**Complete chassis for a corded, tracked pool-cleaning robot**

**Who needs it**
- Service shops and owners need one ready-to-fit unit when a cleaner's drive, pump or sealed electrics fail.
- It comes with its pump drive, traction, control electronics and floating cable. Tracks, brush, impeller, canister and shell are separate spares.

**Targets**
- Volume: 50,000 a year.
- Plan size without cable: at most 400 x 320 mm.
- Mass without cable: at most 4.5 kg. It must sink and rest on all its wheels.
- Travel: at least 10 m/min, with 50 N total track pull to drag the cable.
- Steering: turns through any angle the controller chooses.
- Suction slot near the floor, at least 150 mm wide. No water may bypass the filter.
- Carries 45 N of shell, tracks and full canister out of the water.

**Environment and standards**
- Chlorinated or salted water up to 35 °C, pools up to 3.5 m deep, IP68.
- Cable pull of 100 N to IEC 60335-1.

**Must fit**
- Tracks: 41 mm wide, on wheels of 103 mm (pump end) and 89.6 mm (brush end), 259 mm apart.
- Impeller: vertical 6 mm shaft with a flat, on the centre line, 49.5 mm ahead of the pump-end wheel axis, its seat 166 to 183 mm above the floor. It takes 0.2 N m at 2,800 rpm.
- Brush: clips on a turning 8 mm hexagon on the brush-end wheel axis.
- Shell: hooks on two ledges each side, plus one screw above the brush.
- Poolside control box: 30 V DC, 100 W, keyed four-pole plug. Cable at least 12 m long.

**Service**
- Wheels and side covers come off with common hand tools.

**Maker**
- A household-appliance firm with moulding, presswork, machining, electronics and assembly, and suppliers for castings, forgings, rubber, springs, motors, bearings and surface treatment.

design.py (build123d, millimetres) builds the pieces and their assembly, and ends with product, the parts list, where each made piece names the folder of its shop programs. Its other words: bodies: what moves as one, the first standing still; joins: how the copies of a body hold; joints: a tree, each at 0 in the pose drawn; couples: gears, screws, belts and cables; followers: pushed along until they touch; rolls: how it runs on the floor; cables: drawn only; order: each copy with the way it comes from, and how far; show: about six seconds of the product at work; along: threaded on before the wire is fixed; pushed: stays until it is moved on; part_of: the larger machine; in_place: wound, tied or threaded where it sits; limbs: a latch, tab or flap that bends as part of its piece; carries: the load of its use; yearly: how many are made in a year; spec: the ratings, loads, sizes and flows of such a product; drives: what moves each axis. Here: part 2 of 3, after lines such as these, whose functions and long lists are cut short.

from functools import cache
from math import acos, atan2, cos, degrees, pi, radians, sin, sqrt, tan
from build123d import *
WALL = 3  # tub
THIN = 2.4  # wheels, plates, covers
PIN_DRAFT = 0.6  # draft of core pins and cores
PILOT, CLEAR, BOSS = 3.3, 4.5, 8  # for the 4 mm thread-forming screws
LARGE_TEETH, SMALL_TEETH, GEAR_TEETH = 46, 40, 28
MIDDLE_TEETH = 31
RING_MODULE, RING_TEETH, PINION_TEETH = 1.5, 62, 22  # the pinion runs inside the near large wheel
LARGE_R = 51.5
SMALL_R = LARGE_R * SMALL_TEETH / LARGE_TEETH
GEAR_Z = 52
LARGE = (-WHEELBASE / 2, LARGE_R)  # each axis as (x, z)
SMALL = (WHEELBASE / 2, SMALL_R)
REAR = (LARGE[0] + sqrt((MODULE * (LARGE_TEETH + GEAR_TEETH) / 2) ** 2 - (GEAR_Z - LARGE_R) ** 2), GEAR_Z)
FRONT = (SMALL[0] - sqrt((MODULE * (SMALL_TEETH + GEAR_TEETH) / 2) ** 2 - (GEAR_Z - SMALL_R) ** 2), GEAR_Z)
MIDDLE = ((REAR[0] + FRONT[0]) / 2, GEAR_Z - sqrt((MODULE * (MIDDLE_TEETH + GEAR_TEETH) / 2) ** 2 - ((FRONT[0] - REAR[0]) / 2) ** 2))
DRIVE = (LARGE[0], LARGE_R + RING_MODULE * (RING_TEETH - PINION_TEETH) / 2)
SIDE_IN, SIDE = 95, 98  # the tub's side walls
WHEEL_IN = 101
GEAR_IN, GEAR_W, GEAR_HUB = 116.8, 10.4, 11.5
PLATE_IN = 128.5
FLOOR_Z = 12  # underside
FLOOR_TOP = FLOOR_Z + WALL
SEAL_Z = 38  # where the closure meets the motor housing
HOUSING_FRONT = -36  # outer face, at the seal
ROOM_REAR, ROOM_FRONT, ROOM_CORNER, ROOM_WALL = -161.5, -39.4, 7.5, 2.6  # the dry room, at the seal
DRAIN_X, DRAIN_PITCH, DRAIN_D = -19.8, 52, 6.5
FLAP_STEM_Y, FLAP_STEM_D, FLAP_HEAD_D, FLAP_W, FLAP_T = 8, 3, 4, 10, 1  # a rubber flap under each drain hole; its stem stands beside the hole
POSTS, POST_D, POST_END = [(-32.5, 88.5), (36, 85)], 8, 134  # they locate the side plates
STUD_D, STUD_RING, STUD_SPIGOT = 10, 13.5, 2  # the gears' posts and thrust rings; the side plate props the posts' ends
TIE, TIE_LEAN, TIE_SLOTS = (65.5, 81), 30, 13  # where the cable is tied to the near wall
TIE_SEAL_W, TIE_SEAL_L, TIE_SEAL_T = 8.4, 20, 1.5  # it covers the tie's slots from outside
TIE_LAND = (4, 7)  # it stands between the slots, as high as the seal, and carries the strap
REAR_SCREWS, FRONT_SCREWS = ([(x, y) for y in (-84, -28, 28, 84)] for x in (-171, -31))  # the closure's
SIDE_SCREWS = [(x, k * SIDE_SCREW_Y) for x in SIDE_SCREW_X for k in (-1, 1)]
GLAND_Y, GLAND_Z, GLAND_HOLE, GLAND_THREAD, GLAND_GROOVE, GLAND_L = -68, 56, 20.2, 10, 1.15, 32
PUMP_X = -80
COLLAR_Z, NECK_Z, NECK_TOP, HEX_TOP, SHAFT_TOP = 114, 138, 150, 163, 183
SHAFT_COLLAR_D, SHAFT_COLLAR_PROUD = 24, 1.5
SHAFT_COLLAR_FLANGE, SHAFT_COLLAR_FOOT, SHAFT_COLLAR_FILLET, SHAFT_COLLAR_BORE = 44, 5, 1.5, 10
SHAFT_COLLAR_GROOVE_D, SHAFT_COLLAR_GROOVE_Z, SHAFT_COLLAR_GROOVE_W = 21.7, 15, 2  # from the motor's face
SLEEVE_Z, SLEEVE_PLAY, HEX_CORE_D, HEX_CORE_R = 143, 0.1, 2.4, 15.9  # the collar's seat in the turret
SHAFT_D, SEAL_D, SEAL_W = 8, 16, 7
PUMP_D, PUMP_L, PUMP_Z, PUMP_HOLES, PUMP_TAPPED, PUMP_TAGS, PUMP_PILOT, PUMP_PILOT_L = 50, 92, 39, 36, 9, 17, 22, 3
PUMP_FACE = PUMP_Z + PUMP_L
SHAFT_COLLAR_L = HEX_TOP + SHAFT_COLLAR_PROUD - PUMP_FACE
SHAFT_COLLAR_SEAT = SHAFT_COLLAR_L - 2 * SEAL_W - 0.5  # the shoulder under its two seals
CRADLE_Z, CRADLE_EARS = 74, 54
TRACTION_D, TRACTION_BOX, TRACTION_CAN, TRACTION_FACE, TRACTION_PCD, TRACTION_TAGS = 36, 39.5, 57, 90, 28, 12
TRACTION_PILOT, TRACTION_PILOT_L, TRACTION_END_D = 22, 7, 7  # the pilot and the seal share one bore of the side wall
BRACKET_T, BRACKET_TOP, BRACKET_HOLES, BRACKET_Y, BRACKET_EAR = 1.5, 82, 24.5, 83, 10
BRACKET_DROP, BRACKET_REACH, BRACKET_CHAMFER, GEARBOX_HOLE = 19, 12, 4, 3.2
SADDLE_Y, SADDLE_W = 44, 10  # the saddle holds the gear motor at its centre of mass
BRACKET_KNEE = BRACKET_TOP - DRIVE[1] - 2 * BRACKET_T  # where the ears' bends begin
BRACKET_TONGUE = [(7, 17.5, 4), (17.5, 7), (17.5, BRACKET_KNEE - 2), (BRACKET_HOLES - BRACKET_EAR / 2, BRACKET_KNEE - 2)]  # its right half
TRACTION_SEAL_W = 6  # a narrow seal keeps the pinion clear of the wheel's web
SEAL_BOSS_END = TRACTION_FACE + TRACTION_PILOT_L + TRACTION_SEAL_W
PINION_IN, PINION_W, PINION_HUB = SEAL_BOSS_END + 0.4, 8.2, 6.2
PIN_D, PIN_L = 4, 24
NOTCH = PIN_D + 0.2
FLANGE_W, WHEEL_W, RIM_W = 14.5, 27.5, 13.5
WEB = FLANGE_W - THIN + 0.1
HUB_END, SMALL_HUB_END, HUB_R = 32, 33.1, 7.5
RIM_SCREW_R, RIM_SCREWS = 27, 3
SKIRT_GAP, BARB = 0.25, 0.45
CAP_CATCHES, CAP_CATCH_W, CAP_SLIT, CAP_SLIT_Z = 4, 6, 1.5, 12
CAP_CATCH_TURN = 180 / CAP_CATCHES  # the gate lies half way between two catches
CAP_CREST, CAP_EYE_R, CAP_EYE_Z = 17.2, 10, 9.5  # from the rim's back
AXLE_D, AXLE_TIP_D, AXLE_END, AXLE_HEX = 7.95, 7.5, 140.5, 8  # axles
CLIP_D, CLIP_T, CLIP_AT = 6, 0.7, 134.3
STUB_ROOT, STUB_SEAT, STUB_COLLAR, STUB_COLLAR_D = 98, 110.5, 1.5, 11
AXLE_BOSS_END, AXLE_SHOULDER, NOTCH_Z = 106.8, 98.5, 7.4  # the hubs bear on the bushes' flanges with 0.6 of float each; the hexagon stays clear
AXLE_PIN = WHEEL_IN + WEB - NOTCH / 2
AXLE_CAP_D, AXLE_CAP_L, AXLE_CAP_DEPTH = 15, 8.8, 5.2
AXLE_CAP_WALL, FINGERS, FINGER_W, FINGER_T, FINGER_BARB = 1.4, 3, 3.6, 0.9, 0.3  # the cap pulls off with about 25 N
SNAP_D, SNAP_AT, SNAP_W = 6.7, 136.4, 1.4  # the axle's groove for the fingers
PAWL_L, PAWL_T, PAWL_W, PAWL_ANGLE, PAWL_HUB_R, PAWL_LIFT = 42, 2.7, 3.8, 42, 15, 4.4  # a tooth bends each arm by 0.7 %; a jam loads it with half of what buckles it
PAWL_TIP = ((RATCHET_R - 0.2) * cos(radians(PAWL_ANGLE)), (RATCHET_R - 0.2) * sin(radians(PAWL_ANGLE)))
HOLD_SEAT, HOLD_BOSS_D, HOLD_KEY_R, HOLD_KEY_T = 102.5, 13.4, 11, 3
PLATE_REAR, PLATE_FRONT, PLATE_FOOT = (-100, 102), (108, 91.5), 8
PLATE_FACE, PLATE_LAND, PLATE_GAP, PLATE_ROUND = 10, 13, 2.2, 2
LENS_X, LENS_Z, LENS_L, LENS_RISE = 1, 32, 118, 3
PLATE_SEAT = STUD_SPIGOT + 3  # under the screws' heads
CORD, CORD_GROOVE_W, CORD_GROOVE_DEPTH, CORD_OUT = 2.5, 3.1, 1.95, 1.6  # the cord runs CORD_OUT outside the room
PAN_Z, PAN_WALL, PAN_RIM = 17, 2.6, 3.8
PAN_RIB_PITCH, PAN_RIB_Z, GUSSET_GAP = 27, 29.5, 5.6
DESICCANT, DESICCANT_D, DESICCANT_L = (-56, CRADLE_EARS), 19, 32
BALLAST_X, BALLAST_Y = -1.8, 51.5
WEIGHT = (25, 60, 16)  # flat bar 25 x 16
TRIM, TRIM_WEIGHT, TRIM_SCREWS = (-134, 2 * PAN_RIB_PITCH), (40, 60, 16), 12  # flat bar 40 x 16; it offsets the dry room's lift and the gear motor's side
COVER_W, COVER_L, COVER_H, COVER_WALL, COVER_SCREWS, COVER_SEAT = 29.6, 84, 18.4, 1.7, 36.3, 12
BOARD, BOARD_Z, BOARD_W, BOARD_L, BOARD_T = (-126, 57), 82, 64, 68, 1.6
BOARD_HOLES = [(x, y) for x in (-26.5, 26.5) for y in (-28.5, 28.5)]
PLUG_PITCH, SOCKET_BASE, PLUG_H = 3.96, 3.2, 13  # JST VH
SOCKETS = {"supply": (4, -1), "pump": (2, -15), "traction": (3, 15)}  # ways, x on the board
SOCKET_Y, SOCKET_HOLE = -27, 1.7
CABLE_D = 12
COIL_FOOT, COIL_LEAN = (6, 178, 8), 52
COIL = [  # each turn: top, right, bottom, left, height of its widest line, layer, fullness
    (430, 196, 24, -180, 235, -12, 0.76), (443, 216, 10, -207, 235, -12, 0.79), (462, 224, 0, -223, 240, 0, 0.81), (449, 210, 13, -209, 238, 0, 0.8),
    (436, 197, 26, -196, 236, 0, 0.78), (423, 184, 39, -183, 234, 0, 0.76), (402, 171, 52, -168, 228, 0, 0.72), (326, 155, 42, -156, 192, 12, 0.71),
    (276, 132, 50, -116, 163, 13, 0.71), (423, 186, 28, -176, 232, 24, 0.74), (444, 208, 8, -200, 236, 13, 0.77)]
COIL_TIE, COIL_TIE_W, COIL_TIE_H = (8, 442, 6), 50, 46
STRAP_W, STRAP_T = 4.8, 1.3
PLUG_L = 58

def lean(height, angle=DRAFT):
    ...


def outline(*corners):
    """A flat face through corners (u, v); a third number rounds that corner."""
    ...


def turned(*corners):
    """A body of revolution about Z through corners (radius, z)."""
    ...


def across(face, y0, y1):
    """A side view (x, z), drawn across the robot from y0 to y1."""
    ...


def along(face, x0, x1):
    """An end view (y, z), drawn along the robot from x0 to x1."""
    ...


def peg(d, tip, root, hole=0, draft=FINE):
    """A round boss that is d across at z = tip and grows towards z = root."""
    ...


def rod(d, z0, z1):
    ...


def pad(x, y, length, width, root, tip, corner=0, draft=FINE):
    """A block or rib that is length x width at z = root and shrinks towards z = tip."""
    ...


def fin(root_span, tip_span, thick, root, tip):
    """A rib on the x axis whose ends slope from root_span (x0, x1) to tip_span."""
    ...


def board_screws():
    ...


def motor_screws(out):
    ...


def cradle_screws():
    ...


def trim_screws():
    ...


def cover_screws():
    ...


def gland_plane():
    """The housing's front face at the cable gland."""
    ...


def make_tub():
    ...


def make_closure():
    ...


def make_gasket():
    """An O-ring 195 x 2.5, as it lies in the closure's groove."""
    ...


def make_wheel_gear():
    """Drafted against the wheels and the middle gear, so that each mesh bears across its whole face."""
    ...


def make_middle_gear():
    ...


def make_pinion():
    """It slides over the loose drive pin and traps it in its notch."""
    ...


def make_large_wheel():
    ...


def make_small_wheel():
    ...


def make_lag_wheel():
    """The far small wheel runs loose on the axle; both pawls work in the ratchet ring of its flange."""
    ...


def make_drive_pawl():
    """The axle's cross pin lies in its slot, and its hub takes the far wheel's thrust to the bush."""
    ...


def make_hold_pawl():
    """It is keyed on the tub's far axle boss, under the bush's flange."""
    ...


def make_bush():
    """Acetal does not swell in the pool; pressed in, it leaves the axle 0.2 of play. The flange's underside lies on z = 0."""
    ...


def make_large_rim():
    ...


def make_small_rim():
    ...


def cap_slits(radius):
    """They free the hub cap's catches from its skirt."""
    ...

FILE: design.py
def hub_cap(radius):
    """A domed disc that falls to an eye round the axle cap. Its catches have a 45 degree back, so that a pull at the eye takes it off."""
    skirt, t = radius - WALL - SKIRT_GAP, 1.8
    barb, crest = skirt + SKIRT_GAP + BARB, THIN + 2.1
    with BuildPart() as catches:
        add(turned((skirt - 1, THIN + 0.1), (skirt - 0.1, THIN + 0.1), (barb, THIN + 1.7), (barb, crest), (barb - 1, crest + 1), (skirt - 1, crest + 1)))
        with BuildSketch(), PolarLocations(skirt, CAP_CATCHES, CAP_CATCH_TURN):
            Rectangle(6, CAP_CATCH_W + CAP_SLIT)
        extrude(amount=RIM_W, mode=Mode.INTERSECT)
    with BuildPart() as cap:
        add(turned((skirt - t, THIN), (skirt - 0.4, THIN), (skirt - 0.05, THIN + 0.6), (skirt, crest), (skirt - 0.1, RIM_W + 0.3, 2.5), (21, CAP_CREST, 16), (CAP_EYE_R, CAP_EYE_Z + 0.5, 1),
                   (CAP_EYE_R - 0.1, CAP_EYE_Z - 4), (CAP_EYE_R + t - 0.2, CAP_EYE_Z - 4), (CAP_EYE_R + t - 0.1, CAP_EYE_Z - 0.5), (21.4, CAP_CREST - t - 0.1, 14), (skirt - t - 0.15, RIM_W - t + 0.9, 0.5)))
        add(catches.part)
        add(cap_slits(radius), mode=Mode.SUBTRACT)
    return cap.part


def make_large_hub_cap():
    return hub_cap(LARGE_R)


def make_small_hub_cap():
    return hub_cap(SMALL_R)


def make_axle_cap():
    """A hollow dome on the axle's end; three fingers inside snap into a groove there, with a 45 degree back that lets go."""
    r, t, bore = AXLE_CAP_D / 2, AXLE_CAP_WALL, AXLE_TIP_D / 2
    mouth, top = SNAP_AT - AXLE_END + AXLE_CAP_DEPTH, AXLE_CAP_L - t
    edge, barb = mouth + SNAP_W, bore - FINGER_BARB
    with BuildPart() as fingers:
        add(turned((bore + 0.1, mouth), (bore + FINGER_T, mouth), (bore + FINGER_T + 0.1, top), (bore, top), (bore, edge), (barb, edge - FINGER_BARB), (barb, edge - FINGER_BARB - 0.3)))
        with BuildSketch(Plane.XY.offset(AXLE_CAP_L)), PolarLocations(bore + 1, FINGERS):
            Rectangle(5, FINGER_W + 0.15)
        extrude(amount=-AXLE_CAP_L, taper=PIN_DRAFT, mode=Mode.INTERSECT)
    with BuildPart() as cap:
        add(turned((r - t, 0), (r, 0), (r - 0.15, AXLE_CAP_L - 1.2, 3), (2, AXLE_CAP_L, 8), (0, AXLE_CAP_L), (0, top), (2, top, 6), (r - t - 0.15, top - 0.85, 1.6)))
        add(peg(2.4, AXLE_CAP_DEPTH, top + 0.5))
        add(fingers.part)
    return cap.part


def axle_end(start):
    """The corners of an axle's outer end, with its E-clip groove to DIN 6799 and a grooved tip for the cap; lengths count from start."""
    r, tip, groove, snap, end = AXLE_D / 2, AXLE_TIP_D / 2, CLIP_AT - start, SNAP_AT - start, AXLE_END - start
    return [(r, groove), (CLIP_D / 2, groove), (CLIP_D / 2, groove + CLIP_T + 0.05), (tip, groove + CLIP_T + 0.05), (tip, snap), (SNAP_D / 2, snap), (SNAP_D / 2, snap + SNAP_W), (tip, snap + SNAP_W),
            (tip, end - 0.6), (tip - 0.6, end), (0, end)]


def make_stub_axle():
    """Its knurled root is pressed into the side wall up to the collar."""
    r, seat = AXLE_D / 2, STUB_SEAT - STUB_ROOT
    with BuildPart() as axle:
        add(turned((0, 0), (r - 0.6, 0), (r, 0.6), (r, seat), (STUB_COLLAR_D / 2, seat, 0.4), (STUB_COLLAR_D / 2, seat + STUB_COLLAR, 0.4), (r, seat + STUB_COLLAR), *axle_end(STUB_ROOT)))
    return axle.part


def make_brush_axle():
    """Hexagon bar with turned ends; it takes the drive to the far side, and the brush, a spare of its own, clips onto it."""
    with BuildPart() as axle:
        with BuildSketch():
            RegularPolygon(AXLE_HEX / 2, 6, major_radius=False)
        extrude(amount=AXLE_SHOULDER)
        add(turned((0, AXLE_SHOULDER), (AXLE_D / 2, AXLE_SHOULDER), *axle_end(0)))
        with Locations((0, 0, AXLE_PIN)):
            Cylinder(PIN_D / 2, 2 * AXLE_D, rotation=(0, 90, 0), mode=Mode.SUBTRACT)  # H7, for a pin to ISO 2338
        mirror(about=Plane.XY)
    return axle.part


# ======================================== Side plates ========================================
def plate_outline(inset):
    (x0, z0), (x1, z1), foot = PLATE_REAR, PLATE_FRONT, PLATE_FOOT + inset
    with BuildSketch() as face:
        add(outline((x0 + 3, foot), (x1 - 8, foot), (x1 - 8, GEAR_Z), (x1, GEAR_Z), (x1, z1 - inset), (x0, z0 - inset), (x0, GEAR_Z), (x0 + 3, GEAR_Z)))
        for axis, radius in ((LARGE, LARGE_R), (SMALL, SMALL_R)):
            with Locations(axis):
                Circle(radius + PLATE_GAP + inset, mode=Mode.SUBTRACT)
        if inset:
            add(outline((x0 + 4.5, 0), (x1 - 4.5, 0), (x1 - 4.5, 110), (x0 + 4.5, 110)), mode=Mode.INTERSECT)
    return face.sketch


def plate_body(inset):
    """The near side plate as a full body: lands at both wheels, a dished upper face and a bulging lower one."""
    face, land = PLATE_FACE - inset, PLATE_LAND - inset
    bow_r = (LENS_L / 2) ** 2 / (2 * LENS_RISE)
    ledge = Plane((LENS_X, LENS_Z - inset, face), (1, 0, 0), (0, 1, 2))
    with BuildPart() as bulge:
        with Locations((LENS_X, 0, face + LENS_RISE - bow_r)):
            Cylinder(bow_r, 2 * GEAR_Z, rotation=(90, 0, 90))
        split(bisect_by=ledge, keep=Keep.BOTTOM)
        split(bisect_by=Plane.XY.offset(face - 1))
    with BuildPart() as dish:
        with Locations(Pos(LENS_X, LENS_Z - inset, face) * Rot(3.2, 0, 0) * Pos(0, 20, bow_r - LENS_RISE)):
            Cylinder(bow_r, 90, rotation=(90, 0, 90))
        split(bisect_by=ledge)
        split(bisect_by=Plane.XY.offset(face + 1), keep=Keep.BOTTOM)
    with BuildPart() as body:
        plan = outline((-120, -1), (120, -1), (120, land), (95, land, 12), (83, face, 12), (-76, face, 12), (-87, land, 12), (-120, land))
        add(across(plan, 0, 110))
        add(bulge.part)
        add(dish.part, mode=Mode.SUBTRACT)
        extrude(plate_outline(inset), amount=PLATE_LAND + 2, taper=1.5, mode=Mode.INTERSECT)
        if not inset:  # the outer edge is rounded along the top and round both wheels
            edges = [edge for wall in body.faces() if abs(wall.normal_at().Z) < 0.1 for edge in wall.edges()]
            fillet([edge for edge in edges if all(v.Z > face - 0.5 for v in edge.vertices()) and edge.center().Y > PLATE_FOOT + 1], PLATE_ROUND)
    return body.part


@cache
def make_near_plate():
    with BuildPart() as plate:
        add(plate_body(0))
        add(plate_body(THIN), mode=Mode.SUBTRACT)
        with BuildPart() as inside:
            with Locations(REAR, FRONT):  # screw wells; they keep the gears on their posts
                add(peg(STUD_D + 4, 0, PLATE_LAND))
            with Locations(MIDDLE):
                add(peg(STUD_D + 4, 0, PLATE_LAND, hole=STUD_D + 0.3))
            with Locations(*POSTS):
                add(turned((POST_D / 2 + 0.5, 0), (POST_D / 2 + 2, 0), (POST_D / 2 + 2.15, PLATE_LAND), (POST_D / 2 + 0.05, PLATE_LAND), (POST_D / 2 + 0.2, 0.5)))
            for x, z in POSTS:
                add(pad(x, z + POST_D / 2 + 4, 1.6, 6, PLATE_LAND, 0.5))
                add(pad(x, (PLATE_FOOT + z - POST_D / 2) / 2, 1.6, z - POST_D / 2 - PLATE_FOOT - 2, PLATE_LAND, 1))
            add(plate_body(THIN / 2), mode=Mode.INTERSECT)
        with Locations(REAR, FRONT):
            add(peg(8.1, PLATE_SEAT, PLATE_LAND), mode=Mode.SUBTRACT)
            add(turned((0, 0), (STUD_D / 2 + 0.55, 0), (STUD_D / 2 + 0.15, 0.4), (STUD_D / 2 + 0.12, STUD_SPIGOT), (CLEAR / 2, STUD_SPIGOT), (CLEAR / 2, PLATE_SEAT), (0, PLATE_SEAT)), mode=Mode.SUBTRACT)
    return plate.part


def make_far_plate():
    with BuildPart() as plate:
        add(make_near_plate())
        mirror(about=Plane.YZ, mode=Mode.REPLACE)
    return plate.part


# ======================================== Pump and traction mounts ========================================
def make_shaft_collar():
    """It sits on the pump motor's pilot, so its two lip seals run true to the shaft, and an O-ring 21 x 1.5 seals it in the turret. Screwed to the motor's
    face on thermal paste, it leads the motor's heat to its wet end under the impeller. Only that end stands outside."""
    r, top, foot, seat = SHAFT_COLLAR_D / 2, SHAFT_COLLAR_L, SHAFT_COLLAR_FOOT, SHAFT_COLLAR_SEAT
    z, w, groove = SHAFT_COLLAR_GROOVE_Z, SHAFT_COLLAR_GROOVE_W, SHAFT_COLLAR_GROOVE_D / 2
    flange, bore, pilot_r, recess = SHAFT_COLLAR_FLANGE / 2, SHAFT_COLLAR_BORE / 2, PUMP_PILOT / 2, PUMP_PILOT_L + 0.2
    with BuildPart() as collar:
        add(turned((pilot_r + 0.4, 0), (flange - 0.4, 0), (flange, 0.4), (flange, foot), (r, foot, SHAFT_COLLAR_FILLET), (r, z), (groove, z), (groove, z + w), (r, z + w), (r, top - 0.4), (r - 0.4, top),
                   (SEAL_D / 2 + 0.4, top), (SEAL_D / 2, top - 1), (SEAL_D / 2, seat), (bore, seat), (bore, recess), (pilot_r, recess), (pilot_r, 0.4)))
        with Locations((0, PUMP_HOLES / 2), (0, -PUMP_HOLES / 2)):
            Hole(CLEAR / 2)
    return collar.part


def make_pump_cradle():
    """The pump motor stands in this cup, which hangs under the deck by two ears."""
    r, top = PUMP_D / 2 + 0.15, CRADLE_Z - PUMP_Z
    with BuildPart() as cradle:
        add(turned((0, -THIN), (r + THIN, -THIN, 1.5), (r + THIN + lean(top), top), (0, top)))
        add(pad(0, 0, 14, 2 * CRADLE_EARS + 13, top, top - WALL, 5))
        for x in (-5.6, 5.6):
            add(fin((-CRADLE_EARS - 2, CRADLE_EARS + 2), (-r, r), 2.2, top - 1, top - 25).moved(Pos(x, 0) * Rot(0, 0, 90)))
        add(turned((0, 0), (r, 0), (r + lean(top), top - 0.8), (r + lean(top) + 0.8, top), (0, top)), mode=Mode.SUBTRACT)
        Hole(10)
        with Locations(*[(0, k * y) for k in (-1, 1) for y in (PUMP_HOLES / 2, CRADLE_EARS)]):
            Hole(CLEAR / 2)
        with Locations((PUMP_TAGS, 0), (-PUMP_TAGS, 0)):
            Hole(4)
    return cradle.part


def make_motor_bracket():
    """The gear motor's face plate, with two ears that are bent back beside the motor."""
    t, top, knee, half = BRACKET_T, BRACKET_TOP - DRIVE[1], BRACKET_KNEE, BRACKET_HOLES + BRACKET_EAR / 2
    right = [*BRACKET_TONGUE, (half - BRACKET_EAR, knee), (half, knee), (half, BRACKET_CHAMFER - BRACKET_DROP), (half - BRACKET_CHAMFER, -BRACKET_DROP)]
    with BuildPart() as bracket:
        with BuildSketch():
            add(outline(*right[::-1], *[(-x, *rest) for x, *rest in right]))
            with PolarLocations(TRACTION_PCD / 2, 4):
                Circle(GEARBOX_HOLE / 2, mode=Mode.SUBTRACT)
            Circle(TRACTION_PILOT / 2 + 0.05, mode=Mode.SUBTRACT)
        extrude(amount=t)
        ear = outline((knee - 1, 0), (top - t, 0, t), (top - t, -BRACKET_REACH), (top, -BRACKET_REACH), (top, t, 2 * t), (knee - 1, t))
        for x in (-BRACKET_HOLES, BRACKET_HOLES):
            add(along(ear, x - BRACKET_EAR / 2, x + BRACKET_EAR / 2))
            with Locations((x, top, BRACKET_Y - TRACTION_FACE)):
                Cylinder(CLEAR / 2, 4 * t, rotation=(90, 0, 0), mode=Mode.SUBTRACT)
    return bracket.part


def make_motor_saddle():
    """It holds the gear motor's can up against a rib of the dome."""
    r, top, half = TRACTION_D / 2 - 0.1, BRACKET_TOP - DRIVE[1], BRACKET_HOLES + BRACKET_EAR / 2
    with BuildSketch() as side:
        Circle(r + THIN)
        add(outline((-half, top), (-half + 0.1, top - WALL), (half - 0.1, top - WALL), (half, top)))
        Circle(r, mode=Mode.SUBTRACT)
        add(outline((-r - 0.6, top), (1 - r, top - 4), (r - 1, top - 4), (r + 0.6, top)), mode=Mode.SUBTRACT)
    with BuildPart() as saddle:
        add(across(side.sketch, -SADDLE_W, SADDLE_W))
        add(pad(0, 0, 2 * half + 2, SADDLE_W, top, -2 * r), mode=Mode.INTERSECT)
        with Locations((-BRACKET_HOLES, 0), (BRACKET_HOLES, 0)):
            Hole(CLEAR / 2)
    return saddle.part


# ======================================== Ballast ========================================
def make_ballast():
    with BuildPart() as weight:
        Box(*WEIGHT, align=(Align.CENTER, Align.CENTER, Align.MIN))
    return weight.part


def make_trim_weight():
    """It is screwed on the closure's ribs, inside the dry room."""
    with BuildPart() as weight:
        Box(*TRIM_WEIGHT, align=(Align.CENTER, Align.CENTER, Align.MIN))
        with Locations((-TRIM_SCREWS, 0), (TRIM_SCREWS, 0)):
            Hole(CLEAR / 2)
    return weight.part


def make_ballast_cover():
    inner, well = COVER_W - 2 * COVER_WALL, COVER_L / 2 - COVER_WALL - COVER_SCREWS + 4.2
    with BuildPart() as cover:
        add(pad(0, 0, COVER_W, COVER_L, 0, COVER_H, 2.5))
        fillet(cover.faces().sort_by(Axis.Z)[-1].edges(), 0.5)
        add(pad(0, 0, inner, WEIGHT[1] + 1.2, 0, WEIGHT[2] + 0.6), mode=Mode.SUBTRACT)
        for y in (-COVER_SCREWS, COVER_SCREWS):
            add(pad(0, y, inner, well + 0.2, 0, COVER_SEAT, 1), mode=Mode.SUBTRACT)
            for x, width in ((-9.1, 6.8), (0, 8.6), (9.1, 6.8)):  # the screw's well, between two ribs
                add(pad(x, y, width, well - 0.1, COVER_H, COVER_SEAT + COVER_WALL, 0.8), mode=Mode.SUBTRACT)
            with Locations((0, y)):
                add(rod(CLEAR, 0, COVER_H), mode=Mode.SUBTRACT)
    return cover.part


# ======================================== Seals of the bay ========================================
def make_drain_flap():
    """It hangs under the bay's floor by its stem. The pump's suction shuts it; out of the pool the bay's water opens it."""
    stem, head = FLAP_STEM_D / 2, FLAP_HEAD_D / 2
    with BuildPart() as flap:
        add(pad(0, -FLAP_STEM_Y / 2, FLAP_W, FLAP_STEM_Y + FLAP_W, 0, -FLAP_T, 4, 0))
        add(turned((0, -FLAP_T / 2), (stem, -FLAP_T / 2), (stem, WALL), (head, WALL), (stem - 0.3, WALL + 2.5), (0, WALL + 2.5)))
    return flap.part


def make_tie_seal():
    """The wall tie runs through its two slits and keeps it on the near wall, whose land stands in its window."""
    slit = (CABLE_D + STRAP_T) / 2
    with BuildPart() as sheet:
        add(pad(0, 0, TIE_SEAL_W, TIE_SEAL_L, 0, TIE_SEAL_T, 2, 0))
        add(pad(0, 0, TIE_LAND[0] + 0.4, TIE_LAND[1] + 0.4, -1, TIE_SEAL_T + 1, draft=0), mode=Mode.SUBTRACT)
        with Locations((0, -slit), (0, slit)):
            add(pad(0, 0, STRAP_W, STRAP_T, -1, TIE_SEAL_T + 1, draft=0), mode=Mode.SUBTRACT)
    return sheet.part


# ======================================== Control board ========================================
def socket_pins(ways):
    return [(k - (ways - 1) / 2) * PLUG_PITCH for k in range(ways)]


def make_board():
    with BuildPart() as board:
        with BuildSketch():
            RectangleRounded(BOARD_W, BOARD_L, 3)
            with Locations(*BOARD_HOLES):
                Circle(4.3 / 2, mode=Mode.SUBTRACT)
            with Locations(*[(x + pin, SOCKET_Y) for ways, x in SOCKETS.values() for pin in socket_pins(ways)]):
                Circle(SOCKET_HOLE / 2, mode=Mode.SUBTRACT)
        extrude(amount=BOARD_T)
    return board.part


# ======================================== Bought parts ========================================
def make_socket(ways):
    """A JST VH header; the wall behind the pins keys and latches the plug."""
    with BuildPart() as socket:
        add(pad(0, -0.5, ways * PLUG_PITCH - 0.1, 8.5, 0, SOCKET_BASE, draft=0))
        add(pad(0, 3, (ways - 1) * PLUG_PITCH + 1.5, 1.5, 0, 9.4, draft=0))
        for x in socket_pins(ways):
            add(pad(x, 0, 1.14, 1.14, -3.7, 10.9, draft=0))
    return socket.part


def make_wire_plug(ways):
    with BuildPart() as plug:
        add(pad(0, -1.25, ways * PLUG_PITCH - 0.1, 7, 0, PLUG_H, draft=0))
        add(along(outline((2, PLUG_H), (5.2, PLUG_H), (5.2, 3), (3.75, 3), (3.75, 10.5), (2, 10.5)), -2, 2))  # the latch
        for x in socket_pins(ways):
            add(pad(x, 0, 1.1, 1.1, 0, 8, draft=0), mode=Mode.SUBTRACT)  # the contact grips its pin
    return plug.part


def make_pump_motor():
    """The motor's case stands on z = 0."""
    pilot_r, nose = PUMP_PILOT / 2 - 0.015, PUMP_L + PUMP_PILOT_L
    with BuildPart() as motor:
        add(turned((0, -3), (9, -3, 1), (9, 0), (PUMP_D / 2, 0, 1), (PUMP_D / 2, PUMP_L, 1), (pilot_r, PUMP_L), (pilot_r, nose, 0.5), (SHAFT_D / 2 + 0.1, nose), (SHAFT_D / 2 + 0.1, 1), (0, 1)))
        with Locations(*[(0, k * PUMP_HOLES / 2, z) for k in (-1, 1) for z in (0, PUMP_L - PUMP_TAPPED)]):
            add(rod(4, 0, PUMP_TAPPED), mode=Mode.SUBTRACT)
        for x in (-PUMP_TAGS, PUMP_TAGS):
            add(pad(x, 0, 0.8, 4.8, 0, -8, draft=0))
    return motor.part


def make_pump_rotor():
    """Stainless shaft, polished at the seal, with a flat and a tapped end for the impeller."""
    step, top = HEX_TOP + 3 - PUMP_Z, SHAFT_TOP - PUMP_Z
    with BuildPart() as rotor:
        add(turned((0, 1.1), (SHAFT_D / 2, 1.1), (SHAFT_D / 2, step - 1.6), (SHAFT_D / 2 - 0.6, step), (3, step), (3, top - 0.5), (2.5, top), (1.5, top), (1.5, top - 8), (0, top - 8)))
        add(pad(4.5, 0, 4, 8, step + 2, top, draft=0), mode=Mode.SUBTRACT)
    return rotor.part


def make_traction_motor():
    """Planetary gearbox and motor behind the face at z = 0; its front bearing sits in the long pilot."""
    r, end, pilot_r, nose = TRACTION_D / 2, -TRACTION_BOX - TRACTION_CAN, TRACTION_PILOT / 2 - 0.05, TRACTION_PILOT_L
    with BuildPart() as motor:
        add(turned((0, end - 2), (6, end - 2), (6, end), (r - 0.1, end, 1), (r - 0.1, -TRACTION_BOX - 0.6), (r - 0.6, -TRACTION_BOX - 0.6), (r - 0.6, -TRACTION_BOX), (r, -TRACTION_BOX), (r, 0, 0.4),
                   (pilot_r, 0), (pilot_r, nose - 0.4), (pilot_r - 0.4, nose), (SHAFT_D / 2 + 0.1, nose), (SHAFT_D / 2 + 0.1, -14), (0, -14)))
        with PolarLocations(TRACTION_PCD / 2, 4):
            add(rod(3, -7, 0), mode=Mode.SUBTRACT)
        for x in (-TRACTION_TAGS, TRACTION_TAGS):
            add(pad(x, 0, 0.5, 3.2, end, end - 6, draft=0))
    return motor.part


def make_traction_shaft():
    """The gear motor's output. Past the seal a 20 degree cone steps it down, so that the lip clears the pin's hole and the E-clip groove."""
    land, r, step = SHAFT_D / 2, TRACTION_END_D / 2, PINION_IN - TRACTION_FACE
    groove, end = step + PINION_HUB + 0.1, step + PINION_W
    with BuildPart() as shaft:
        add(turned((0, -13.9), (land, -13.9), (land, step - (land - r) / tan(radians(20))), (r, step), (r, groove), (CLIP_D / 2, groove), (CLIP_D / 2, groove + CLIP_T + 0.05), (r, groove + CLIP_T + 0.05),
                   (r, end - 0.3), (r - 0.3, end), (0, end)))
        with Locations((0, 0, step + NOTCH / 2)):
            Cylinder(PIN_D / 2 + 0.05, 2 * SHAFT_D, rotation=(0, 90, 0), mode=Mode.SUBTRACT)
    return shaft.part


def make_shaft_seal(outside, width):
    """Lip seal for an 8 mm shaft; the sprung lip faces the water at +z."""
    r, out = SHAFT_D / 2 - 0.2, outside / 2 + 0.1  # free sizes
    cup = r + (out - r) * 0.77
    with BuildPart() as seal:
        add(turned((out - 0.3, 0), (out, 0.7), (out, width - 0.5), (out - 0.3, width), (cup, width), (cup, 2), (r + 1.9, 2), (r + 1.9, width - 0.4), (r + 1.3, width - 0.4), (r, width - 2), (r + 1, 2), (r, 0.8), (r, 0.3), (r + 1, 0)))
    return seal.part


def make_o_ring(mean_d):
    with BuildPart() as ring:
        Torus(mean_d / 2, 0.75)
    return ring.part


def make_pin():
    with BuildPart() as pin:
        Cylinder(PIN_D / 2, PIN_L, align=(Align.CENTER, Align.CENTER, Align.MIN))
        chamfer(pin.edges().filter_by(GeomType.CIRCLE), 0.4)
    return pin.part


def make_e_clip():
    """Open towards +x."""
    with BuildPart() as clip:
        with BuildSketch():
            Circle(6)
            Circle(CLIP_D / 2, mode=Mode.SUBTRACT)
            add(outline((0, -2.55), (2, -2.55), (7, -4), (7, 4), (2, 2.55), (0, 2.55)), mode=Mode.SUBTRACT)
        extrude(amount=CLIP_T)
    return clip.part


def make_screw(d, length, head_d, head_h, point):
    """A pan head screw with a cross recess."""
    with BuildPart() as screw:
        add(turned((0, -length), (0.4 if point > 1 else d / 2 - point, -length), (d / 2, point - length), (d / 2, 0), (head_d / 2, 0), (head_d / 2, head_h, 0.5 * head_h), (0, head_h)))
        with PolarLocations(0, 2, angular_range=180):
            add(fin((-0.55 * d, 0.55 * d), (-0.15 * d, 0.15 * d), 0.22 * d, head_h, 0.3 * head_h), mode=Mode.SUBTRACT)
    return screw.part


def make_gland():
    """M20 x 1.5, moulded on the cable with a tapered sleeve. It is bonded to the sheath and potted round the bared, cranked cores, so it takes the cable's pull to the wall
    and stops water that creeps inside the sheath. Its flange, with the groove for an O-ring, lies on z = 0."""
    with BuildPart() as gland:
        add(turned((0, -GLAND_THREAD), (9.3, -GLAND_THREAD), (10, 0.7 - GLAND_THREAD), (10, GLAND_GROOVE), (12, GLAND_GROOVE), (12, 0), (13, 0), (13, 3), (9, 3), (9, 10), (CABLE_D / 2 + 0.8, GLAND_L),
                   (CABLE_D / 2, GLAND_L), (CABLE_D / 2, 6), (0, 6)))
        with BuildSketch(Plane.XY.offset(3)):
            RegularPolygon(10, 6, major_radius=False)
            Circle(CABLE_D / 2 + 1, mode=Mode.SUBTRACT)
        extrude(amount=6)
    return gland.part


def make_gland_nut():
    with BuildPart() as nut:
        with BuildSketch():
            RegularPolygon(13, 6, major_radius=False)
            Circle(10, mode=Mode.SUBTRACT)
        extrude(amount=-6)
    return nut.part


def make_desiccant():
    with BuildPart() as capsule:
        add(turned((0, 0), (DESICCANT_D / 2, 0, 1), (DESICCANT_D / 2, DESICCANT_L, 1), (0, DESICCANT_L)))
    return capsule.part


def make_tie(width, height, corner, tail, tail_turn):
    """A cable tie drawn round a bundle that runs along z; its head is at +x, and the uncut tail leaves it along +y."""
    with BuildPart() as tie:
        with BuildSketch():
            add(outline((-width / 2 - STRAP_T, -STRAP_T, corner + STRAP_T), (width / 2 + STRAP_T, -STRAP_T, corner + STRAP_T), (width / 2 + STRAP_T, height + STRAP_T, 5.5 + STRAP_T), (-width / 2 - STRAP_T, height + STRAP_T, 5.5 + STRAP_T)))
            add(outline((-width / 2, 0, corner), (width / 2, 0, corner), (width / 2, height, 5.5), (-width / 2, height, 5.5)), mode=Mode.SUBTRACT)
        extrude(amount=STRAP_W / 2, both=True)
        with Locations((width / 2 + 2.9, height - 3)):
            Box(5.6, 8, 7.9)
            with BuildPart(mode=Mode.PRIVATE) as strap:
                add(along(outline((0, -STRAP_W / 2), (tail - 12, -STRAP_W / 2), (tail, -0.8), (tail, 0.8), (tail - 12, STRAP_W / 2), (0, STRAP_W / 2)), -STRAP_T / 2, STRAP_T / 2))
            add(strap.part, rotation=tail_turn)
    return tie.part


def make_cable_plug():
    """The keyed four-pole plug for the control box, with its tapered sleeve; the cable enters at z = 0."""
    with BuildPart() as plug:
        add(turned((0, 0), (CABLE_D / 2 + 0.6, 0), (8, 26), (9, 30), (9, PLUG_L - 10), (10, PLUG_L - 10), (10, PLUG_L, 1), (7.5, PLUG_L), (7.5, PLUG_L - 9), (0, PLUG_L - 9)))
        with PolarLocations(4, 4, 45):
            add(rod(2, PLUG_L - 9, PLUG_L - 2))
        add(pad(7.2, 0, 2, 2, PLUG_L - 9, PLUG_L - 1, draft=0))
    return plug.part


# ======================================== Places ========================================
NEAR, FAR = -1, 1
SIDES = (NEAR, FAR)
SIDE_NAMES = {NEAR: "near", FAR: "far"}


def on_axis(axis, side, out, turn=0, facing=1):
    """On an axis (x, z), out from the middle plane; z points outwards, and x is turned up by turn."""
    return Plane((axis[0], side * out, axis[1]), (cos(radians(turn)), 0, sin(radians(turn))), (0, side * facing, 0)).location


def upside_down(x, y, z):
    return Location((x, y, z), (0, 180, 0))


def meshed(driver, driver_teeth, driver_turn, follower, follower_teeth):
    """The turn at which a gear's teeth stand in its driver's gaps."""
    line = degrees(atan2(follower[1] - driver[1], follower[0] - driver[0]))
    return line + 180 + (180 + (line - driver_turn) * driver_teeth) / follower_teeth


REAR_TURN = meshed(LARGE, LARGE_TEETH, 0, REAR, GEAR_TEETH)
MIDDLE_TURN = meshed(REAR, GEAR_TEETH, REAR_TURN, MIDDLE, MIDDLE_TEETH)
FRONT_TURN = meshed(MIDDLE, MIDDLE_TEETH, MIDDLE_TURN, FRONT, GEAR_TEETH)
SMALL_TURN = meshed(FRONT, GEAR_TEETH, FRONT_TURN, SMALL, SMALL_TEETH)
PINION_TURN = 90 - 90 * RING_TEETH / PINION_TEETH
WHEELS = [(axis, side, turn) for axis, turn in ((LARGE, 0), (SMALL, SMALL_TURN)) for side in SIDES]
BOARD_PLACE = upside_down(*BOARD, BOARD_Z)
TRACTION_PLACE = on_axis(DRIVE, NEAR, TRACTION_FACE)
PAWL_PLACES = {"Drive pawl": on_axis(SMALL, FAR, WHEEL_IN + WEB - 0.1 - PAWL_W, SMALL_TURN), "Hold pawl": on_axis(SMALL, FAR, HOLD_SEAT, SMALL_TURN)}
COIL_PLANE = Plane(COIL_FOOT, (1, 0, 0), (0, -sin(radians(COIL_LEAN)), cos(radians(COIL_LEAN))))
TIE_WAY = (cos(radians(TIE_LEAN)), 0, sin(radians(TIE_LEAN)))


def pin_place(axis, side, out, turn):
    return on_axis(axis, side, out, turn) * Pos(-PIN_L / 2, 0) * Rot(0, 90, 0)


def socket_place(name, height=0):
    return BOARD_PLACE * Pos(SOCKETS[name][1], SOCKET_Y, BOARD_T + height)


def in_coil(point, way):
    """A point and a direction of the coil's plane, in the product."""
    at = COIL_PLANE.from_local_coords(point)
    return list(at), list((COIL_PLANE.from_local_coords(Vector(point) + Vector(way)) - at).normalized())


PLUG_AT, PLUG_WAY = in_coil((-130, 60, 27), (-0.6, 0.8, 0))


def floating_cable():
    """From the gland along the near wall, over the hood, and clockwise round the coil to the plug."""
    gland = gland_plane()
    way = [(list(gland.from_local_coords((0, 0, z))), list(gland.z_dir)) for z in (6, GLAND_L + 1)]
    way += [((TIE[0], CABLE_D / 2 - SIDE_IN + 0.8, TIE[1]), TIE_WAY), ((106, -59, 110), (0.55, 0.7, 0.45)), ((117, 10, 127), (-0.35, 0.93, 0.1)),
            ((50, 80, 130), (-0.77, 0.64, 0)), ((-36, 172, 149), (-0.58, 0.74, 0.33))]
    way += [in_coil((-105, 263, 32), (-0.08, 1, -0.2)), in_coil((-76, 378, -6), (0.6, 0.78, -0.2))]
    for k, (top, right, bottom, left, mid, layer, full) in enumerate(COIL):
        next_top, next_left, next_mid, next_layer, next_full = (COIL[min(k + 1, len(COIL) - 1)][i] for i in (0, 3, 4, 5, 6))
        way += [in_coil((COIL_TIE[0], top, layer), (1, 0, 0)), in_coil((full * right, mid + full * (top - mid), layer), (right, mid - top, 0)),
                in_coil((right, mid, layer), (0, -1, 0)), in_coil((full * right, mid + full * (bottom - mid), layer), (-right, bottom - mid, 0)),
                in_coil((0, bottom, (layer + next_layer) / 2), (-1, 0, 0))]
        if k < len(COIL) - 1:
            way += [in_coil(((next_full - 0.03) * next_left, next_mid + (next_full - 0.03) * (bottom - next_mid), next_layer), (next_left, next_mid - bottom, 0)),
                    in_coil((next_left, next_mid, next_layer), (0, 1, 0)), in_coil((next_full * next_left, next_mid + next_full * (next_top - next_mid), next_layer), (-next_left, next_top - next_mid, 0))]
    return way + [(PLUG_AT, PLUG_WAY)]


def plug_mouth(name, pin):
    return list((socket_place(name, SOCKET_BASE + PLUG_H) * Pos(socket_pins(SOCKETS[name][0])[pin], 0)).position)


def wire(d, colour, *way):
    return {"d": d, "finish": colour, "through": [["chassis", list(at), list(heading)] for at, heading in way]}


def inner_wires():
    """The cable's four cores and each motor's two leads."""
    up, down, wires = (0, 0, 1), (0, 0, -1), []
    for pin, (colour, dy, dz) in enumerate((("red", 1.6, 1.6), ("black", 1.6, -1.6), ("blue", -1.6, 1.6), ("white", -1.6, -1.6))):
        mouth = plug_mouth("supply", pin)
        wires.append(wire(2.4, colour + " plastic", (gland_plane().from_local_coords((dy, dz, -GLAND_THREAD)), (-1, 0, 0)), ((-92, GLAND_Y + dy, 52 + dz), (-1, 0, 0)),
                          ((mouth[0], -32, 49), (0, 1, 0)), ((mouth[0], mouth[1] - 15, 49), (0, 1, 0)), (mouth, up)))
    tag_z = PUMP_Z - 6.5
    wires.append(wire(2.4, "black plastic", (plug_mouth("pump", 0), down), ((-88, 30, tag_z - 1), (1, 0, 0)), ((PUMP_X + PUMP_TAGS, 2.4, tag_z), (0, -1, 0))))
    wires.append(wire(2.4, "red plastic", (plug_mouth("pump", 1), down), ((-105, 20, tag_z + 4), (0.5, -0.7, -0.5)), ((PUMP_X - PUMP_TAGS, 2.4, tag_z), (0, -1, 0))))
    tag_y = TRACTION_BOX + TRACTION_CAN + 4 - TRACTION_FACE
    for pin, colour, x in ((0, "red", DRIVE[0] + TRACTION_TAGS), (2, "black", DRIVE[0] - TRACTION_TAGS)):
        mouth = plug_mouth("traction", pin)
        wires.append(wire(1.8, colour + " plastic", (mouth, down), (((mouth[0] + x) / 2, (mouth[1] + tag_y) / 2, 54), (x - mouth[0], tag_y - mouth[1], 0)), ((x, tag_y, 65), up), ((x, tag_y, DRIVE[1] - 1.6), up)))
    return wires


if __name__ == "__main__":
    short_screw, long_screw = make_screw(4, 12, 7.6, 3.3, 3.2), make_screw(4, 25, 7.6, 3.3, 3.2)
    face_screw, motor_screw = make_screw(3, 6, 5.6, 2.4, 0.35), make_screw(4, 10, 8, 3.1, 0.45)
    large_wheel, large_rim, large_cap, small_rim, small_cap = make_large_wheel(), make_large_rim(), make_large_hub_cap(), make_small_rim(), make_small_hub_cap()
    wheel_gear, middle_gear, stub_axle, axle_cap = make_wheel_gear(), make_middle_gear(), make_stub_axle(), make_axle_cap()
    drain_flap = make_drain_flap()
    bush, pin, e_clip, seal, ballast, cover = make_bush(), make_pin(), make_e_clip(), make_shaft_seal(SEAL_D, SEAL_W), make_ballast(), make_ballast_cover()
    assembly = Compound(children=[
        Location((0, 0, 0)) * make_tub(),  # Chassis tub-1
        Location((0, 0, 0)) * make_closure(),  # Housing closure-1
        Location((0, 0, SEAL_Z - CORD_GROOVE_DEPTH / 2)) * make_gasket(),  # Housing gasket-1

        Location((*DESICCANT, PAN_Z + PAN_WALL)) * make_desiccant(),  # Desiccant-1
        Location((*TRIM, PAN_RIB_Z)) * make_trim_weight(),  # Trim weight-1
        Location((PUMP_X, 0, PUMP_FACE)) * make_shaft_collar(),  # Shaft collar-1
        Location((PUMP_X, 0, PUMP_FACE + SHAFT_COLLAR_GROOVE_Z + SHAFT_COLLAR_GROOVE_W / 2)) * make_o_ring((SHAFT_COLLAR_D + SLEEVE_PLAY + SHAFT_COLLAR_GROOVE_D) / 2),  # Collar O-ring-1
        *[Location((PUMP_X, 0, PUMP_FACE + SHAFT_COLLAR_SEAT + k * SEAL_W)) * seal for k in range(2)],  # Shaft seal
        on_axis(DRIVE, NEAR, SEAL_BOSS_END - TRACTION_SEAL_W) * make_shaft_seal(TRACTION_PILOT, TRACTION_SEAL_W),  # Traction seal-1
        Location((PUMP_X, 0, PUMP_Z)) * make_pump_motor(),  # Pump motor-1
        Location((PUMP_X, 0, PUMP_Z)) * make_pump_rotor(),  # Pump rotor-1
        Location((PUMP_X, 0, PUMP_Z)) * make_pump_cradle(),  # Pump cradle-1
        *[upside_down(PUMP_X, k * PUMP_HOLES / 2, PUMP_Z - THIN) * motor_screw for k in SIDES],  # Pump screw
        *[Location((PUMP_X, k * PUMP_HOLES / 2, PUMP_FACE + SHAFT_COLLAR_FOOT)) * motor_screw for k in SIDES],  # Pump screw
        TRACTION_PLACE * make_traction_motor(),  # Traction motor-1
        on_axis(DRIVE, NEAR, TRACTION_FACE, PINION_TURN) * make_traction_shaft(),  # Traction shaft-1
        TRACTION_PLACE * make_motor_bracket(),  # Motor bracket-1
        Location((DRIVE[0], -SADDLE_Y, DRIVE[1])) * make_motor_saddle(),  # Motor saddle-1
        *[TRACTION_PLACE * Rot(0, 0, 90 * k) * Pos(TRACTION_PCD / 2, 0, BRACKET_T) * face_screw for k in range(4)],  # Gearbox screw
        on_axis(DRIVE, NEAR, PINION_IN, PINION_TURN) * make_pinion(),  # Drive pinion-1
        pin_place(DRIVE, NEAR, PINION_IN + NOTCH / 2, PINION_TURN) * pin,  # Drive pin-1
        *[pin_place(SMALL, side, AXLE_PIN, SMALL_TURN) * pin for side in SIDES],  # Drive pin
        BOARD_PLACE * make_board(),  # Control board-1
        socket_place("supply") * make_socket(SOCKETS["supply"][0]),  # Supply socket-1
        socket_place("pump") * make_socket(SOCKETS["pump"][0]),  # Pump socket-1
        socket_place("traction") * make_socket(SOCKETS["traction"][0]),  # Traction socket-1
        socket_place("supply", SOCKET_BASE) * make_wire_plug(SOCKETS["supply"][0]),  # Supply plug-1
        socket_place("pump", SOCKET_BASE) * make_wire_plug(SOCKETS["pump"][0]),  # Pump plug-1
        socket_place("traction", SOCKET_BASE) * make_wire_plug(SOCKETS["traction"][0]),  # Traction plug-1
        gland_plane().location * make_gland(),  # Cable gland-1
        gland_plane().location * Pos(0, 0, GLAND_GROOVE / 2) * make_o_ring(21.5),  # Gland O-ring-1
        gland_plane().location * Pos(0, 0, ROOM_FRONT - HOUSING_FRONT) * make_gland_nut(),  # Gland nut-1
        *[Location((BALLAST_X, side * BALLAST_Y, FLOOR_TOP)) * ballast for side in SIDES],  # Ballast weight
        *[Location((BALLAST_X, side * BALLAST_Y, FLOOR_TOP)) * cover for side in SIDES],  # Ballast cover
        *[Location((DRAIN_X, k * DRAIN_PITCH + FLAP_STEM_Y, FLOOR_Z)) * drain_flap for k in (-1, 0, 1)],  # Drain flap
        on_axis(TIE, NEAR, SIDE, TIE_LEAN) * make_tie_seal(),  # Tie seal-1
        *[on_axis(LARGE, side, STUB_ROOT) * stub_axle for side in SIDES],  # Stub axle
        on_axis(SMALL, FAR, 0, SMALL_TURN) * make_brush_axle(),  # Brush axle-1
        *[on_axis(LARGE, side, WHEEL_IN + z, 0, facing) * bush for side in SIDES for z, facing in ((WEB, -1), (HUB_END, 1))],  # Bush
        *[on_axis(SMALL, side, AXLE_BOSS_END) * bush for side in SIDES],  # Bush
        *[on_axis(LARGE, side, WHEEL_IN) * large_wheel for side in SIDES],  # Large wheel
        on_axis(SMALL, NEAR, WHEEL_IN, SMALL_TURN) * make_small_wheel(),  # Small wheel-1
        on_axis(SMALL, FAR, WHEEL_IN, SMALL_TURN) * make_lag_wheel(),  # Lag wheel-1
        PAWL_PLACES["Drive pawl"] * make_drive_pawl(),  # Drive pawl-1
        PAWL_PLACES["Hold pawl"] * make_hold_pawl(),  # Hold pawl-1
        *[on_axis(axis, side, GEAR_IN, turn) * wheel_gear for side in SIDES for axis, turn in ((REAR, REAR_TURN), (FRONT, FRONT_TURN))],  # Wheel gear
        *[on_axis(MIDDLE, side, GEAR_IN, MIDDLE_TURN) * middle_gear for side in SIDES],  # Middle gear
        *[on_axis(axis, side, CLIP_AT + 0.02, -90) * e_clip for axis, side, _ in WHEELS],  # E-clip
        on_axis(DRIVE, NEAR, PINION_IN + PINION_HUB + 0.12, -90) * e_clip,  # E-clip-5
        *[on_axis(LARGE, side, WHEEL_IN + WHEEL_W) * large_rim for side in SIDES],  # Large rim
        *[on_axis(SMALL, side, WHEEL_IN + WHEEL_W, SMALL_TURN) * small_rim for side in SIDES],  # Small rim
        *[on_axis(LARGE, side, WHEEL_IN + WHEEL_W) * large_cap for side in SIDES],  # Large hub cap
        *[on_axis(SMALL, side, WHEEL_IN + WHEEL_W) * small_cap for side in SIDES],  # Small hub cap
        *[on_axis(axis, side, AXLE_END - AXLE_CAP_DEPTH) * axle_cap for axis, side, _ in WHEELS],  # Axle cap
        on_axis((0, 0), NEAR, PLATE_IN) * make_near_plate(),  # Near side plate-1
        on_axis((0, 0), FAR, PLATE_IN, 180) * make_far_plate(),  # Far side plate-1
        *[on_axis(axis, side, WHEEL_IN + WHEEL_W + THIN, turn + 360 * k / RIM_SCREWS) * Pos(RIM_SCREW_R, 0) * short_screw for axis, side, turn in WHEELS for k in range(RIM_SCREWS)],  # Screw 4x12
        *[on_axis(axis, side, PLATE_IN + PLATE_SEAT) * short_screw for side in SIDES for axis in (REAR, FRONT)],  # Screw 4x12
        *[Location((x, y, FLOOR_TOP + COVER_SEAT + COVER_WALL)) * short_screw for x, y in cover_screws()],  # Screw 4x12
        *[upside_down(x, y, BOARD_Z - BOARD_T) * short_screw for x, y in board_screws()],  # Screw 4x12
        *[upside_down(x, y, BRACKET_TOP - BRACKET_T) * short_screw for x, y in motor_screws(BRACKET_Y)],  # Screw 4x12
        *[upside_down(x, y, CRADLE_Z - WALL) * short_screw for x, y in cradle_screws()],  # Screw 4x12
        *[upside_down(x, y, SEAL_Z - PAN_RIM) * short_screw for x, y in FRONT_SCREWS + SIDE_SCREWS],  # Screw 4x12
        *[upside_down(x, y, BRACKET_TOP - WALL) * short_screw for x, y in motor_screws(SADDLE_Y)],  # Screw 4x12
        *[upside_down(x, y, SEAL_Z - PAN_RIM) * long_screw for x, y in REAR_SCREWS],  # Screw 4x25
        *[Location((x, y, PAN_RIB_Z + TRIM_WEIGHT[2])) * long_screw for x, y in trim_screws()],  # Screw 4x25
        Plane((TIE[0], -SIDE - TIE_SEAL_T, TIE[1]), (-TIE_WAY[2], 0, TIE_WAY[0]), -Vector(TIE_WAY)).location * make_tie(CABLE_D, CABLE_D + 3.8 + TIE_SEAL_T, 0.3, 92, (0, 0, 0)),  # Wall tie-1
        COIL_PLANE.location * Pos(COIL_TIE[0], COIL_TIE[1], COIL_TIE[2] - COIL_TIE_H / 2) * Plane.YZ.location * make_tie(COIL_TIE_W, COIL_TIE_H, 5.5, 84, (0, -35, 84)),  # Coil tie-1
        Plane(PLUG_AT, z_dir=PLUG_WAY).location * make_cable_plug(),  # Cable plug-1
    ])


def copies(name, first, last):
    return [f"{name}-{k}" for k in range(first, last + 1)]


def made(folder, material, finish):
    return {"folder": folder, "material": material, "finish": finish}


def tapped(d, pitch, mouth, end):
    return {"male": False, "d": d, "pitch": pitch, "from": list(mouth), "to": list(end)}


def hinge(name, axis, side):
    return {"name": name, "type": "hinge", "on": "chassis", "moves": name, "at": [axis[0], side * (GEAR_IN + GEAR_W / 2), axis[1]], "axis": [0, 1, 0]}


def mesh(follower, driver, ratio, *between):
    return {"follows": follower, "drive": driver, "ratio": ratio, "between": list(between)}


def pawl_arm(name, k):
    """One arm of a pawl, which bends about a point near its root."""
    way, (x, tip) = 3 - 2 * k, PAWL_TIP
    root = tip - PAWL_L + 3
    low, high = sorted([[way * (x - PAWL_T), way * root], [way * (x + PAWL_T), way * (tip + 1)]])
    at = (PAWL_PLACES[name] * Pos(way * x, way * root, PAWL_W / 2)).position
    return {"name": f"{name.lower()} {k}", "of": f"{name}-1", "box": [[*low, -1], [*high, PAWL_W + 1]], "at": list(at), "axis": [0, FAR, 0], "range": [0, PAWL_LIFT]}


def put(names, way, travel):
    return {"put": names if isinstance(names, list) else [names], "from": list(way), "travel": travel}


def side_steps(side):
    """Wheels, gears, rims, caps and plate of one side, all from outside."""
    n, out, name = (side + 3) // 2, (0, side, 0), SIDE_NAMES[side]
    hold, drive = ([put(pawl, out, 45)] if side == FAR else [] for pawl in ("Hold pawl-1", "Drive pawl-1"))
    return [
        *hold,
        put(f"Bush-{4 + n}", out, 50),
        put(f"Drive pin-{1 + n}", (cos(radians(SMALL_TURN)), 0, sin(radians(SMALL_TURN))), 25),
        *drive,
        put("Small wheel-1" if side == NEAR else "Lag wheel-1", out, 45),
        {"group": f"{name} hub", "steps": [{"put": [f"Large wheel-{n}"]}, put(f"Bush-{2 * n - 1}", (0, -side, 0), 25), put(f"Bush-{2 * n}", out, 12)]},
        put(f"@{name} hub", out, 45),
        put(copies("Wheel gear", 2 * n - 1, 2 * n), out, 20),
        put(f"Middle gear-{n}", out, 20),
        put([f"Large rim-{n}", f"Small rim-{n}"], out, 20),
        put(copies("Screw 4x12", 3 * n - 2, 3 * n) + copies("Screw 4x12", 3 * n + 4, 3 * n + 6), out, 25),
        put([f"E-clip-{n}", f"E-clip-{n + 2}"], (0, 0, 1), 11),
        put([f"Axle cap-{n}", f"Axle cap-{n + 2}"], out, 12),
        put([f"Large hub cap-{n}", f"Small hub cap-{n}"], out, 20),
        put(f"{name.title()} side plate-1", out, 20),
        put(copies("Screw 4x12", 11 + 2 * n, 12 + 2 * n), out, 25)]


UP, DOWN = (0, 0, 1), (0, 0, -1)
BLACK, GREY, DARK, WHITE = "#161817 plastic", "#8b8d8a plastic", "#3a3c3b plastic", "white plastic"
SUPPRESSED = "suppressed in its end cap by two chokes and 2.2 nF from each brush to the can"
PUMP = f"brushed DC motor 50 x 92, 30 V 2.5 A, 2800 rpm, 0.2 N m, two ball bearings, stainless shaft 8 mm, {SUPPRESSED}"
TRACTION = f"planetary gear motor 36 mm, 51:1, 24 V 1 A, 110 rpm, 1.5 N m, stainless shaft 8 mm stepped to 7 with cross hole, in two ball bearings, pilot 22 d9 x 7, {SUPPRESSED}"  # the pinion pushes the shaft aside with up to 150 N
GLAND = "bulkhead gland M20 x 1.5 x 10 with O-ring groove, moulded on the floating cable, cores potted, pull 200 N, IP68"
SEAL = "rotary shaft seal 8 x {} x {}, twin lip, NBR, stainless spring"
PLUG_NAMES = {name.title(): ways for name, (ways, _) in SOCKETS.items()}

product = {
    "name": "Pool cleaner robot chassis",
    "yearly": 50000,
    "pieces": {
        "Chassis tub": made("tub", "ABS", BLACK),
        "Housing closure": made("closure", "ABS", BLACK),
        "Near side plate": made("near_plate", "ABS", GREY),
        "Far side plate": made("far_plate", "ABS", GREY),
        "Large wheel": made("large_wheel", "ABS", BLACK),
        "Small wheel": made("small_wheel", "ABS", BLACK),
        "Lag wheel": made("lag_wheel", "ABS", BLACK),
        "Drive pawl": made("drive_pawl", "acetal (POM)", WHITE),
        "Hold pawl": made("hold_pawl", "acetal (POM)", WHITE),
        "Bush": made("bush", "acetal (POM)", BLACK),
        "Large rim": made("large_rim", "ABS", BLACK),
        "Small rim": made("small_rim", "ABS", BLACK),
        "Large hub cap": made("large_hub_cap", "ABS", DARK),
        "Small hub cap": made("small_hub_cap", "ABS", DARK),
        "Axle cap": made("axle_cap", "acetal (POM)", BLACK),
        "Wheel gear": made("wheel_gear", "acetal (POM)", WHITE),
        "Middle gear": made("middle_gear", "acetal (POM)", WHITE),
        "Drive pinion": made("pinion", "acetal (POM)", WHITE),
        "Stub axle": made("stub_axle", "stainless steel 316", "stainless steel"),
        "Brush axle": made("brush_axle", "stainless steel 316", "stainless steel"),
        "Shaft collar": made("shaft_collar", "brass CW617N", "brass"),
        "Pump cradle": made("pump_cradle", "PP-GF30", BLACK),
        "Motor bracket": made("motor_bracket", "galvanised steel DX51D", "zinc steel"),
        "Motor saddle": made("motor_saddle", "PP-GF30", BLACK),
        "Ballast weight": made("ballast", "mild steel S235", "black paint"),
        "Trim weight": made("trim_weight", "mild steel S235", "zinc steel"),
        "Ballast cover": made("ballast_cover", "ABS", "#242727 plastic"),
        "Drain flap": made("drain_flap", "rubber EPDM", "black rubber"),
        "Tie seal": made("tie_seal", "rubber EPDM", "black rubber"),
        "Control board": made("board", "FR4", "green"),
        "Pump motor": {"bought": PUMP, "material": "steel", "finish": "zinc steel", "grams": 826,
                       "threads": [tapped(4, 0.7, (0, k * PUMP_HOLES / 2, mouth), (0, k * PUMP_HOLES / 2, end)) for k in SIDES for mouth, end in ((0, PUMP_TAPPED), (PUMP_L, PUMP_L - PUMP_TAPPED))]},
        "Pump rotor": {"bought": PUMP, "material": "stainless steel 316", "finish": "stainless steel", "grams": 54},
        "Traction motor": {"bought": TRACTION, "material": "steel and zinc", "finish": "zinc steel", "grams": 397,
                           "threads": [tapped(3, 0.5, (x * TRACTION_PCD / 2, y * TRACTION_PCD / 2, 0), (x * TRACTION_PCD / 2, y * TRACTION_PCD / 2, -7)) for x, y in ((1, 0), (0, 1), (-1, 0), (0, -1))]},
        "Traction shaft": {"bought": TRACTION, "material": "stainless steel 316", "finish": "stainless steel", "grams": 14},
        "Shaft seal": {"bought": SEAL.format(SEAL_D, SEAL_W), "material": "rubber NBR", "finish": "black rubber", "grams": 2.5},  # two in tandem, with grease packed between them
        "Traction seal": {"bought": SEAL.format(TRACTION_PILOT, TRACTION_SEAL_W), "material": "rubber NBR", "finish": "black rubber", "grams": 4.8},
        "Collar O-ring": {"bought": "ORING 21x1.5", "material": "rubber EPDM", "finish": "black rubber"},
        "Housing gasket": {"bought": "O-ring 195 x 2.5, EPDM, 60 Shore A", "material": "rubber EPDM", "finish": "black rubber", "grams": 3.6},
        "Desiccant": {"bought": "silica gel capsule 19 x 32", "material": "HDPE", "finish": WHITE, "grams": 6},
        "Drive pin": {"bought": "ISO2338 4x24", "material": "stainless steel 316", "finish": "stainless steel"},
        "E-clip": {"bought": "DIN6799 6", "material": "stainless steel 316", "finish": "stainless steel"},
        "Screw 4x12": {"bought": "TAPPING 4x12", "material": "stainless steel 316", "finish": "stainless steel"},
        "Screw 4x25": {"bought": "TAPPING 4x25", "material": "stainless steel 316", "finish": "stainless steel"},
        "Gearbox screw": {"bought": "ISO7045 M3x6"},  # with a nylon locking patch
        "Pump screw": {"bought": "ISO7045 M4x10"},  # with a nylon locking patch
        "Cable gland": {"bought": GLAND, "material": "PA6-GF30", "finish": BLACK, "grams": 12, "threads": [{"male": True, "d": 20, "pitch": 1.5, "from": [0, 0, 0], "to": [0, 0, -GLAND_THREAD]}]},
        "Gland O-ring": {"bought": "ORING 20x1.5", "material": "rubber EPDM", "finish": "black rubber"},
        "Gland nut": {"bought": "locknut M20 x 1.5 for a cable gland, nylon", "material": "PA6", "finish": BLACK, "grams": 2, "threads": [tapped(20, 1.5, (0, 0, 0), (0, 0, -6))]},
        **{f"{name} socket": {"bought": f"JST VH header, {ways} ways, 10 A", "material": "PA6", "finish": WHITE, "grams": 0.4 * ways} for name, ways in PLUG_NAMES.items()},
        **{f"{name} plug": {"bought": f"JST VH plug with crimped contacts, {ways} ways, 10 A", "material": "PA6", "finish": WHITE, "grams": 0.4 * ways} for name, ways in PLUG_NAMES.items()},
        "Cable plug": {"bought": "keyed four-pole plug 30 V 5 A, moulded on the floating cable", "material": "PVC", "finish": BLACK, "grams": 22},
        "Wall tie": {"bought": "cable tie 4.8 x 160, nylon", "material": "PA6", "finish": "natural white nylon", "grams": 1.2},
        "Coil tie": {"bought": "cable tie 4.8 x 280, nylon", "material": "PA6", "finish": "natural white nylon", "grams": 2.1}},
